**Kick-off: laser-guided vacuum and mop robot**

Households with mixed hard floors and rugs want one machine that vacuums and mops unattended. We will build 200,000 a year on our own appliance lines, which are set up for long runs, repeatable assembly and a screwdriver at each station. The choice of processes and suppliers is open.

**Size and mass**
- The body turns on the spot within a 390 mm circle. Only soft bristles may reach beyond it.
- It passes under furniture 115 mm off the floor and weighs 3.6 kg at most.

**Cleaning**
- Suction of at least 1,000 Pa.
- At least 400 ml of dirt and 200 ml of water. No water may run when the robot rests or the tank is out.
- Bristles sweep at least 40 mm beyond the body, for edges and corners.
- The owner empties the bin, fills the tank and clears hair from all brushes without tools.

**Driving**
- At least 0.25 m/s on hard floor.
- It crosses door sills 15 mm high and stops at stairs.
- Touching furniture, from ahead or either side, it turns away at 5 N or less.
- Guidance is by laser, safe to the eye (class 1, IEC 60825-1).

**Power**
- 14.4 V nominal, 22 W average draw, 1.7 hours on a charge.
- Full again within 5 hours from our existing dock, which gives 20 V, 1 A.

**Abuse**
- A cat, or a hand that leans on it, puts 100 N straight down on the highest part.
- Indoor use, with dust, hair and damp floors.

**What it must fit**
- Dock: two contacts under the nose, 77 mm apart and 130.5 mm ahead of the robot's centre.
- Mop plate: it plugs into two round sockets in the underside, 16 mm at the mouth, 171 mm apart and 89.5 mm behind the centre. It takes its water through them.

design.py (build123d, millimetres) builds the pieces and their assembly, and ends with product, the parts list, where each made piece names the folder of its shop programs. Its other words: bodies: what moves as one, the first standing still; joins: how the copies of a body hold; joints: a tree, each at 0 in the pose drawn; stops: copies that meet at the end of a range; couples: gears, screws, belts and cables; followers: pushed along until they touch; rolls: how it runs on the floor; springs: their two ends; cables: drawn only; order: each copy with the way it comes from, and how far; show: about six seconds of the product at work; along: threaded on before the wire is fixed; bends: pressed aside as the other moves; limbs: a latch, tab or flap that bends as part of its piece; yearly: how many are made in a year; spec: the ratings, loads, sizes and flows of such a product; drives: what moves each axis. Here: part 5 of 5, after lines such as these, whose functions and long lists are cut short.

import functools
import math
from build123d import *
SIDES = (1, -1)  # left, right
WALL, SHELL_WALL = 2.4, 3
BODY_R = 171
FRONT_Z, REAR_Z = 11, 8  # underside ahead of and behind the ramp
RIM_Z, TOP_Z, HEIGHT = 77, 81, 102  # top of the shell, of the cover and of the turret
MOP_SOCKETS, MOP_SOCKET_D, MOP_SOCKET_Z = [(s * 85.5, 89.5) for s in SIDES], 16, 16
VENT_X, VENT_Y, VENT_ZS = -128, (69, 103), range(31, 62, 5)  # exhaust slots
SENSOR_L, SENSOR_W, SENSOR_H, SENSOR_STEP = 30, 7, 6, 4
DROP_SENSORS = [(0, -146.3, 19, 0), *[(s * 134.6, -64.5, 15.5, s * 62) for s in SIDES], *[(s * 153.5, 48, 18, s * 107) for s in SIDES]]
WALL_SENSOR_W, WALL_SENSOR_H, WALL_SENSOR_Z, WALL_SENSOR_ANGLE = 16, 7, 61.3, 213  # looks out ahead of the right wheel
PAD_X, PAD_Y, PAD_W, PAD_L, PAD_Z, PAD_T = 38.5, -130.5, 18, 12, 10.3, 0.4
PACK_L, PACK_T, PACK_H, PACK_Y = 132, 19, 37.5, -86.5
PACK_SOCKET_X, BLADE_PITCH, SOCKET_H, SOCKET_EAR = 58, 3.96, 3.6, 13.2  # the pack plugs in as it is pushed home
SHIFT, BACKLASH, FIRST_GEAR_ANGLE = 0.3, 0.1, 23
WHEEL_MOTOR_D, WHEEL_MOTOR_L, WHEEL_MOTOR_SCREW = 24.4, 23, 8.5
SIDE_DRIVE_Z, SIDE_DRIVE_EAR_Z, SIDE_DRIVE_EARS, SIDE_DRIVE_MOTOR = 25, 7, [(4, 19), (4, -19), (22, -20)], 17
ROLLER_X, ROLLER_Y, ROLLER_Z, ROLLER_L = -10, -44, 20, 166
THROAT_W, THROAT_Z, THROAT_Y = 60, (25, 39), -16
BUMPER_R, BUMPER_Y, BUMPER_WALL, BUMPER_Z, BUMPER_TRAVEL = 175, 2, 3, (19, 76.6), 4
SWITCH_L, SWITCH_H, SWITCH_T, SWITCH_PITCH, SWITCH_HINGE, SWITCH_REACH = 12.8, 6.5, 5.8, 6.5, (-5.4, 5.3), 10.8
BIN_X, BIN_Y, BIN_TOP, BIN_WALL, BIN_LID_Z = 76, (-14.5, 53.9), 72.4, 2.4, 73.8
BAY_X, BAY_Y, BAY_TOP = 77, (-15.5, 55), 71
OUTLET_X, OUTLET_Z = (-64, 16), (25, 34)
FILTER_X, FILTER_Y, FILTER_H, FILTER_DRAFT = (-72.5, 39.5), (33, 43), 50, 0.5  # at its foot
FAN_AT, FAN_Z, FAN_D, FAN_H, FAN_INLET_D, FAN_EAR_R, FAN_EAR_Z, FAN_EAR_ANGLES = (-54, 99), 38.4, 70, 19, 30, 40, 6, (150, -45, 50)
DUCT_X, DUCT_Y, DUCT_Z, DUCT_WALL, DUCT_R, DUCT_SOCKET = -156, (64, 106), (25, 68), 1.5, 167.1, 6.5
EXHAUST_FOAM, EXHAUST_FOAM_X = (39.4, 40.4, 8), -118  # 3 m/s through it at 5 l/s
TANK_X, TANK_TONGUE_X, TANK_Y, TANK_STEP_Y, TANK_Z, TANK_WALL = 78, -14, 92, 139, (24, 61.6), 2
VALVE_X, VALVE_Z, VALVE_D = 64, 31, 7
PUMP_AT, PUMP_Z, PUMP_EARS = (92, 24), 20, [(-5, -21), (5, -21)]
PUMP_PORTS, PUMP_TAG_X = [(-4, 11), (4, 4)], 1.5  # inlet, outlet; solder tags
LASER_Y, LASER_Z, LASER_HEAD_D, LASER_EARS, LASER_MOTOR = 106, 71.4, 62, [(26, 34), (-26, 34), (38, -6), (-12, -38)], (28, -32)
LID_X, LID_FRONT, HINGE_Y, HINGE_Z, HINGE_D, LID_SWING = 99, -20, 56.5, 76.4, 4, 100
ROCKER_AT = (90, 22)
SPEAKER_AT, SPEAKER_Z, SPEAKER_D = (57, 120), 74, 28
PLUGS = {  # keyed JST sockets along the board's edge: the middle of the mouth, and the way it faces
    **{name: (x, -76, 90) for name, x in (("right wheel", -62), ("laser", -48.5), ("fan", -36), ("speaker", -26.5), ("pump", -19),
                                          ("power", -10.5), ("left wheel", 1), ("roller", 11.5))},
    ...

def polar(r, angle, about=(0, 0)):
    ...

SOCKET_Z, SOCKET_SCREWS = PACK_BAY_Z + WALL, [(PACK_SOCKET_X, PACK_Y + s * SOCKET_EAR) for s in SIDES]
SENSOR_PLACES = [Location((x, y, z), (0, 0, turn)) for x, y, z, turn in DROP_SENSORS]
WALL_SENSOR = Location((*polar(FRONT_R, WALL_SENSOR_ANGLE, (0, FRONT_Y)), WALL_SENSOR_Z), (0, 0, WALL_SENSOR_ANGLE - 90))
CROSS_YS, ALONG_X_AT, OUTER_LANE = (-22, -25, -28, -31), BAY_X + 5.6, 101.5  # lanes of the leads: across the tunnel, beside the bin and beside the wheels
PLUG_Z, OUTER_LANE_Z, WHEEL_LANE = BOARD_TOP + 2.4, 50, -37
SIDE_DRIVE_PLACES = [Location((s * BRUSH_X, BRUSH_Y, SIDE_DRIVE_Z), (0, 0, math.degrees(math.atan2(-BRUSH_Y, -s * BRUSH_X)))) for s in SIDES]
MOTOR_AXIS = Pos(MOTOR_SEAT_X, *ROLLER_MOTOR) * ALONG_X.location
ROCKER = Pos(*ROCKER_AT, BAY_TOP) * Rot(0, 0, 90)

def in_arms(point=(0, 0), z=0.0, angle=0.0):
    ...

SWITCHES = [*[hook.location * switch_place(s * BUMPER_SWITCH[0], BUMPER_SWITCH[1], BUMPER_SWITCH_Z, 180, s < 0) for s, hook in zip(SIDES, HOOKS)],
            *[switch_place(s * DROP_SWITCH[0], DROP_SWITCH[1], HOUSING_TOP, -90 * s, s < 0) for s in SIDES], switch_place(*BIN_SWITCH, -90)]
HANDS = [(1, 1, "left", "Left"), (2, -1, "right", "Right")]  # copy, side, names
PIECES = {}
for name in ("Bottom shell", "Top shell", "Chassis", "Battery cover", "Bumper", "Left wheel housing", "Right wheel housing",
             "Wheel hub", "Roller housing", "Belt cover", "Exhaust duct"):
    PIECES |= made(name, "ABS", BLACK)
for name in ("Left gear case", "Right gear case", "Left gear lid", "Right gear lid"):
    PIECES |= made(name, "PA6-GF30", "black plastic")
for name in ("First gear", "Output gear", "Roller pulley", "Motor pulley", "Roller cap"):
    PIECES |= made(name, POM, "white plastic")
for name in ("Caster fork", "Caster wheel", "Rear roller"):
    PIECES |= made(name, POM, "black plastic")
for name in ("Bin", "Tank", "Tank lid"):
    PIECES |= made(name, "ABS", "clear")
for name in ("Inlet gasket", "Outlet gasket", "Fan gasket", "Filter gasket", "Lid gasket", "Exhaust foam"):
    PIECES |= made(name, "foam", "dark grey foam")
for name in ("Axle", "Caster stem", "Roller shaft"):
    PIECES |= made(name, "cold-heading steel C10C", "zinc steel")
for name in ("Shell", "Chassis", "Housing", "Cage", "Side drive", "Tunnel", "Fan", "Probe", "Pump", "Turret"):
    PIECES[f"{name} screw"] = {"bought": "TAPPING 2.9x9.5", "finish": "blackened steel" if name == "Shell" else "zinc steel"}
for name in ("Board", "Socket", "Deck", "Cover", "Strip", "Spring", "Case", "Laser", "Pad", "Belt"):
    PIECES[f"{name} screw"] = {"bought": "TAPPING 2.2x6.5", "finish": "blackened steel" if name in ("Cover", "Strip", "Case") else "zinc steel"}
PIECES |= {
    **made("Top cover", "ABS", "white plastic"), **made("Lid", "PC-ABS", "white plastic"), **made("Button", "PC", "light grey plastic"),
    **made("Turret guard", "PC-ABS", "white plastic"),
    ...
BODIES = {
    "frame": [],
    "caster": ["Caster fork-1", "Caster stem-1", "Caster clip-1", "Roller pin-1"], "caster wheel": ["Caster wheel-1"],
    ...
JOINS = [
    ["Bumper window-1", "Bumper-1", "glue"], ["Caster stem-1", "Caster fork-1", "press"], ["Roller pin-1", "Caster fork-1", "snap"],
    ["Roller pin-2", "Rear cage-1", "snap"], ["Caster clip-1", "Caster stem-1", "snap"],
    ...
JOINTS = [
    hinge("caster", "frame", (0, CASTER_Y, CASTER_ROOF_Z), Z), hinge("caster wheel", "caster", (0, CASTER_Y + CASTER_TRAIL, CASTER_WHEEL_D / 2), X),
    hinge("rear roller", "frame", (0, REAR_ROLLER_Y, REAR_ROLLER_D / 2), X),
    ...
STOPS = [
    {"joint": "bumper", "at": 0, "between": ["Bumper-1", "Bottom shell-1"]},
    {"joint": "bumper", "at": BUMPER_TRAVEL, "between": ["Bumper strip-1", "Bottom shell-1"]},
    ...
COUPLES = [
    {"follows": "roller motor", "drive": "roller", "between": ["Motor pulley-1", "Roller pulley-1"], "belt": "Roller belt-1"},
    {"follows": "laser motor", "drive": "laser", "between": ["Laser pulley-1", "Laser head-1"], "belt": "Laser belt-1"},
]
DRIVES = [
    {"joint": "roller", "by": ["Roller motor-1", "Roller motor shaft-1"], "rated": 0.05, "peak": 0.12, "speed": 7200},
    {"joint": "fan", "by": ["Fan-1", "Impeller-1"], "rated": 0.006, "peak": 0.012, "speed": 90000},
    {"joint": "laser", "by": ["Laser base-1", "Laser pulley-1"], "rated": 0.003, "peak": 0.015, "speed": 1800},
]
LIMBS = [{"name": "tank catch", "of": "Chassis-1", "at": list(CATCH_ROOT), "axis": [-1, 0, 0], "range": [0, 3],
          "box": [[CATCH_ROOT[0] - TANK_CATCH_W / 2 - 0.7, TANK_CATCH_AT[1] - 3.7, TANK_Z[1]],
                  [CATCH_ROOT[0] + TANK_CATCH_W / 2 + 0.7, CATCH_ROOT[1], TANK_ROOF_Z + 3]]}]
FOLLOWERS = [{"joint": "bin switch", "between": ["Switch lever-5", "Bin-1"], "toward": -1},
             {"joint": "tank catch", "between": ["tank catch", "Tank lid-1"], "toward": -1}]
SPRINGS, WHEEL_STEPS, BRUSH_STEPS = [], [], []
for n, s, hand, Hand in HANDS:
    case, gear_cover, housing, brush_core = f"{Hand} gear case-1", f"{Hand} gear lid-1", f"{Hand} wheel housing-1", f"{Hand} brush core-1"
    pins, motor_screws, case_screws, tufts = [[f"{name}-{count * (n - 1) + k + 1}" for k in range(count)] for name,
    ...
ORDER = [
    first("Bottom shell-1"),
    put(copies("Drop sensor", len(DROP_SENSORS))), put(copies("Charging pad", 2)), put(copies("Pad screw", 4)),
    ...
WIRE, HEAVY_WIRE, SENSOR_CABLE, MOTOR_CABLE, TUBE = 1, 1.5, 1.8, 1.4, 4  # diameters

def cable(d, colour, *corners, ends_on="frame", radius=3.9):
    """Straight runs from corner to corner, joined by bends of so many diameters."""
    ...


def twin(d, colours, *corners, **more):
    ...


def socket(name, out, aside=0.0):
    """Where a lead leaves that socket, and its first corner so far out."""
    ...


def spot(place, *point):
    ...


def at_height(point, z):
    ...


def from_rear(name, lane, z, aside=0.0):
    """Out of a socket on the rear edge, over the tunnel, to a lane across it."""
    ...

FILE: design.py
# Rails
#   Battery, 14.4 V (12 to 16.8), 3.0 Ah: three leads (plus, thermistor, minus) from its socket to J1; 5 A fuse; power switch on J2.
#   1.5 A on average, 2.9 A with every drive at its rating and 4 A with both wheels stalled, on 10 A plugs. The 12 V motors are pulsed.
#   Dock, 20 V 1 A: the two pads on J3. The charger U10 runs from it alone and gives the battery rail 0.74 A up to 16.8 V.
#   5 V, 3 A: converter U6, from the dock or the battery rail, whichever is higher. 3.3 V, 0.8 A, for the controller: regulator U7 from 5 V.
#   Off at rest: 3.3 V, 2 A, for the computer U2 from U11; 5 V for the laser through Q8, and from it 3.3 V for sensors and encoders by U12.
# Motors
#   Wheels, 0.3 A, limited to 1.1 A: bridges U8 and U9; five cores with the encoder on J4 and J5. They brake by shorting the motor.
#   Roller, 1 A: Q1, pair on J6. Side brushes, 0.15 A: Q2 and Q3, pairs on J7 and J8. Shunts tell the controller of a jam.
#   Pump, 0.1 A: Q4, pair on J9.
#   Fan, 0.85 A, with its own driver: four cores on J10. Laser, 5 V 0.3 A, its motor on Q5, its data to U2: five cores on J11. Loudspeaker: U5, pair on J12.
# Inputs of the controller U1
#   Drop sensors, 3.3 V 20 mA: three cores each on J13, J14 and J15. Wheel-drop switches: pairs on J13 and J14.
#   Bin switch: pair on J14. Bumper switches: pairs on J16 and J17. Wall sensor, 3.3 V 20 mA: three cores on J18.
#   The power switch cuts all drives; the start button, a dropped wheel, a drop ahead or a missing bin stops them through the controller.
fan_top, lane_z = FAN_Z + FAN_H + 7.2 + MOTOR_CABLE / 2, 60
behind_bin = BAY_Y[1] + 6
CABLES = [
    *[cable(HEAVY_WIRE, colour, *socket("battery", PACK_SOCKET_X - PLUGS["battery"][0], k * BLADE_PITCH),
            (PACK_SOCKET_X, PACK_Y + k * BLADE_PITCH, SOCKET_Z + SOCKET_H))
      for k, colour in ((-1, "red"), (0, "yellow"), (1, "black"))],
    *twin(MOTOR_CABLE, ("red", "blue"), socket("fan", 0)[0], (PLUGS["fan"][0], CROSS_YS[3], fan_top), (-ALONG_X_AT - 3, CROSS_YS[3], fan_top),
          (-ALONG_X_AT - 3, FAN_AT[1], fan_top), (FAN_AT[0] - 7, FAN_AT[1], fan_top)),
    *twin(MOTOR_CABLE, ("white", "grey"), *from_rear("laser", CROSS_YS[1], lane_z), (-ALONG_X_AT, CROSS_YS[1], lane_z),
          (-ALONG_X_AT, behind_bin, lane_z), (-34, behind_bin, lane_z + 2), (-22, LASER_Y - 22, lane_z + 2), (-22, LASER_Y - 22, LASER_Z)),
    cable(SENSOR_CABLE, "grey", *socket("front drop", 9), (-47, PLUGS["front drop"][1], 46), (-11, DROP_SENSORS[0][1], 38),
          spot(SENSOR_PLACES[0], -11, 0, SENSOR_H)),
    cable(SENSOR_CABLE, "grey", *socket("wall", 30), spot(WALL_SENSOR, 0, -18, WALL_SENSOR_H / 2), spot(WALL_SENSOR, 0, -6.5, WALL_SENSOR_H / 2)),
]
for k, (t, colour) in enumerate(zip(SIDES, ("red", "black"))):
    roller_tag, pump_tag = spot(MOTOR_AXIS, -9 * t, 0, -60), (PUMP_AT[0] - PUMP_TAG_X * t, PUMP_AT[1] - 19, PUMP_Z + 12)
    switch_tag, speaker_tag, bin_tag = spot(ROCKER, 5 * k, 0, -16.5), (SPEAKER_AT[0] - t, SPEAKER_AT[1] - 9,
        SPEAKER_Z - 2 - WIRE / 2), spot(SWITCHES[4], 5.08 * k, -5, SWITCH_T / 2)
    lane_x, pad_x, dock_x = ALONG_X_AT - 0.7 * t, t * PAD_X, 45 + 1.2 * t
    CABLES += [
        cable(WIRE, colour, socket("roller", 0, -t)[0], (PLUGS["roller"][0] + t, PLUGS["roller"][1] + 2, PLUG_Z),
              (PLUGS["roller"][0] + t, *roller_tag[1:]), roller_tag),
        cable(WIRE, colour, *from_rear("pump", CROSS_YS[0] + 0.7 * t, 54, t), (pump_tag[0], CROSS_YS[0] + 0.7 * t, 54), (pump_tag[0], -4, 54),
              (pump_tag[0], -4, pump_tag[2]), pump_tag),
        cable(HEAVY_WIRE, "red", *from_rear("power", CROSS_YS[1] + 0.9 * t, 47, 2 * t), (ROCKER_AT[0] - t, CROSS_YS[1] + 0.9 * t, 47),
              at_height(switch_tag, 47), switch_tag),
        cable(WIRE, colour, *from_rear("speaker", CROSS_YS[0] + 0.7 * t, lane_z + 2, t), (lane_x, CROSS_YS[0] + 0.7 * t, lane_z + 2),
              (lane_x, behind_bin + 4, lane_z + 2), (speaker_tag[0], TANK_Y - 10, speaker_tag[2]), speaker_tag),
        cable(HEAVY_WIRE, colour, *socket("dock", dock_x - PLUGS["dock"][0], -t), (dock_x, PLUGS["dock"][1] - t, 50),
              *([] if t > 0 else [(30, PAD_Y + 5, 48), (pad_x, PAD_Y + 5, 48)]), (pad_x, PAD_Y, 36), (pad_x, PAD_Y, PAD_Z + PAD_T)),
        cable(WIRE, "green", *socket("right harness", 8 + 1.5 * k, -5 + 6 * k), (-92 - 1.5 * k, -70, PLUG_Z - 2), (-92 - 1.5 * k, -45, 53),
              (-92 - 1.5 * k, bin_tag[1], 53), (-92 - 1.5 * k, *bin_tag[1:]), bin_tag),
    ]
for n, s, hand, _ in HANDS:
    encoder_place = in_arms(angle=FIRST_GEAR_ANGLE + 90)[n - 1]
    plug, above = [spot(encoder_place, r, 0, -WHEEL_MOTOR_L - 3) for r in (10.8, 29)]
    start = [*from_rear(f"{hand} wheel", WHEEL_LANE, PLUG_Z), (s * OUTER_LANE, WHEEL_LANE, PLUG_Z)]
    front, rear, harness = spot(SENSOR_PLACES[n], -11 * s, 0, SENSOR_H), spot(SENSOR_PLACES[n + 2], 0, 0, SENSOR_H), f"{hand} harness"
    CABLES += [
        *twin(MOTOR_CABLE, ("orange", "brown"), *start, above, plug, ends_on=f"{hand} arm"),
        cable(SENSOR_CABLE, "grey", *socket(harness, 30, -4 * s), at_height(front, PLUG_Z - 2), front),
        cable(SENSOR_CABLE, "grey", *socket(harness, 14, 4 * s), (s * OUTER_LANE, -70, PLUG_Z), (s * OUTER_LANE, -28, OUTER_LANE_Z),
              (s * OUTER_LANE, behind_bin, OUTER_LANE_Z), (s * 140, behind_bin, OUTER_LANE_Z), at_height(rear, OUTER_LANE_Z), rear),
    ]
    for k, (t, colour) in enumerate(zip(SIDES, ("red", "black"))):
        motor_tag, drop_tag, bumper_tag = spot(SIDE_DRIVE_PLACES[n - 1], SIDE_DRIVE_MOTOR, 8 * t * s, 34), spot(SWITCHES[n + 1], 5.08 * k, -5,
            SWITCH_T / 2), spot(SWITCHES[n - 1], -5.08 * k, -5, SWITCH_T / 2)
        CABLES += [
            cable(WIRE, colour, *socket(f"{hand} brush", 5, -t * s), at_height(motor_tag, PLUG_Z), motor_tag),
            cable(WIRE, "yellow", *socket(harness, 22, -t), (drop_tag[0] - 7 * s, *drop_tag[1:]), drop_tag),
            cable(WIRE, "white", *socket(f"{hand} bumper", 4, -t * s), (bumper_tag[0] - 6 * s, *bumper_tag[1:]), bumper_tag),
        ]

# Water: silicone tube 2 x 4 from the tank's probe to the pump, on to the left nozzle, and under the chassis to the right one
(inlet, outlet), (nozzle_x, nozzle_y) = [(PUMP_AT[0] + x, PUMP_AT[1] + 22, PUMP_Z + z) for x, z in PUMP_PORTS], MOP_SOCKETS[0]
barb_z, floor_z = MOP_SOCKET_Z + WALL + 2.6, REAR_Z + SHELL_WALL + 2.4
CABLES += [
    cable(TUBE, "white", (VALVE_X, TANK_Y - 16, VALVE_Z), (VALVE_X, 63.5, VALVE_Z), (inlet[0], 58.5, VALVE_Z), inlet, radius=3.5),
    cable(TUBE, "white", outlet, (outlet[0], 56, outlet[2]), (nozzle_x, 72, barb_z), (nozzle_x, nozzle_y - 8, barb_z)),
    cable(TUBE, "white", (nozzle_x, nozzle_y + 8, barb_z), (nozzle_x, 103, barb_z), (77, 116, floor_z), (-26, 116, floor_z),
          (-42, 123.5, floor_z), (-70, 123.5, floor_z), (-81, 117, floor_z),
          (-nozzle_x, 103, barb_z), (-nozzle_x, nozzle_y + 8, barb_z), radius=3.5),
]

FLOWS = [  # air from the roller to the filter, from the filter through the fan to the foam, and from there out; water from the tank through its probe
    {"of": "air", "in": [ROLLER_X, THROAT_Y - 6, sum(THROAT_Z) / 2], "out": [ROLLER_X, FILTER_Y[0] - 8, OUTLET_Z[1]], "bore": 8},
    {"of": "air", "in": [sum(OUTLET_X) / 2, BIN_Y[1] - 1, sum(OUTLET_Z) / 2],
     "out": [EXHAUST_FOAM_X + 6, sum(DUCT_Y) / 2, sum(DUCT_Z) / 2], "bore": 4},
    {"of": "air", "in": [EXHAUST_FOAM_X - EXHAUST_FOAM[2] - 6, sum(DUCT_Y) / 2, VENT_ZS[3]],
     "out": [*polar(BODY_R - 1, 150), VENT_ZS[3]], "bore": 2},
    {"of": "water", "in": [VALVE_X, TANK_Y + 12, VALVE_Z], "out": [VALVE_X, TANK_Y - 15, VALVE_Z], "bore": 1.2},
]
BRUSHED = {4: range(1, 7), 2: (2, 5), 1: (6,)}
product = {
    "name": "Laser-guided vacuum and mop robot",
    "yearly": 200000,
    "pieces": PIECES, "bodies": BODIES, "joins": JOINS, "joints": JOINTS, "stops": STOPS, "couples": COUPLES, "limbs": LIMBS,
    "followers": FOLLOWERS, "springs": SPRINGS, "drives": DRIVES,
    "bends": [["Bumper spring-1", "Bumper-1"], *[[f"Brush tuft-{tuft_}", f"Bristle row-{row}"] for row, tufts_ in BRUSHED.items() for tuft_ in tufts_]],
    "rolls": {"along": [0, -1, 0], "wheels": [["left wheel", "Tyre-1"], ["right wheel", "Tyre-2"], ["caster wheel", "Caster wheel-1"],
        ["rear roller", "Rear roller-1"]]},
    "cables": CABLES,
    "order": ORDER,
    "show": [
        {"move": {"laser": 720, "fan": 1440}, "seconds": 1, "steady": True},
        {"move": {"roll": 350, "left brush": 1080, "right brush": 1080, "roller": 2160, "laser": 2520, "fan": 5040}, "seconds": 2.5, "steady": True},
        {"move": {"bumper": BUMPER_TRAVEL, "roll": 354, "left brush": 1170, "right brush": 1170, "roller": 2340, "laser": 2700, "fan": 5400},
         "seconds": 0.3, "steady": True},
        {"move": {"bumper": 0, "caster": 180, "roll": 250, "left brush": 1620, "right brush": 1620, "roller": 3240, "laser": 3420, "fan": 6840},
         "seconds": 1, "steady": True},
        {"move": {"lid": LID_SWING}, "seconds": 0.7}, {"move": {"bin": 50}, "seconds": 0.7},
    ],
    "spec": {"grams": 3200, "size": [350, None, HEIGHT], "volts": 14.4, "watts": 22, "run_hours": 1.7, "flows": FLOWS,
             "loads": [{"on": "Turret guard-1", "newtons": 100, "way": [0, 0, -1]}]},  # a cat, or a hand that leans on it
}
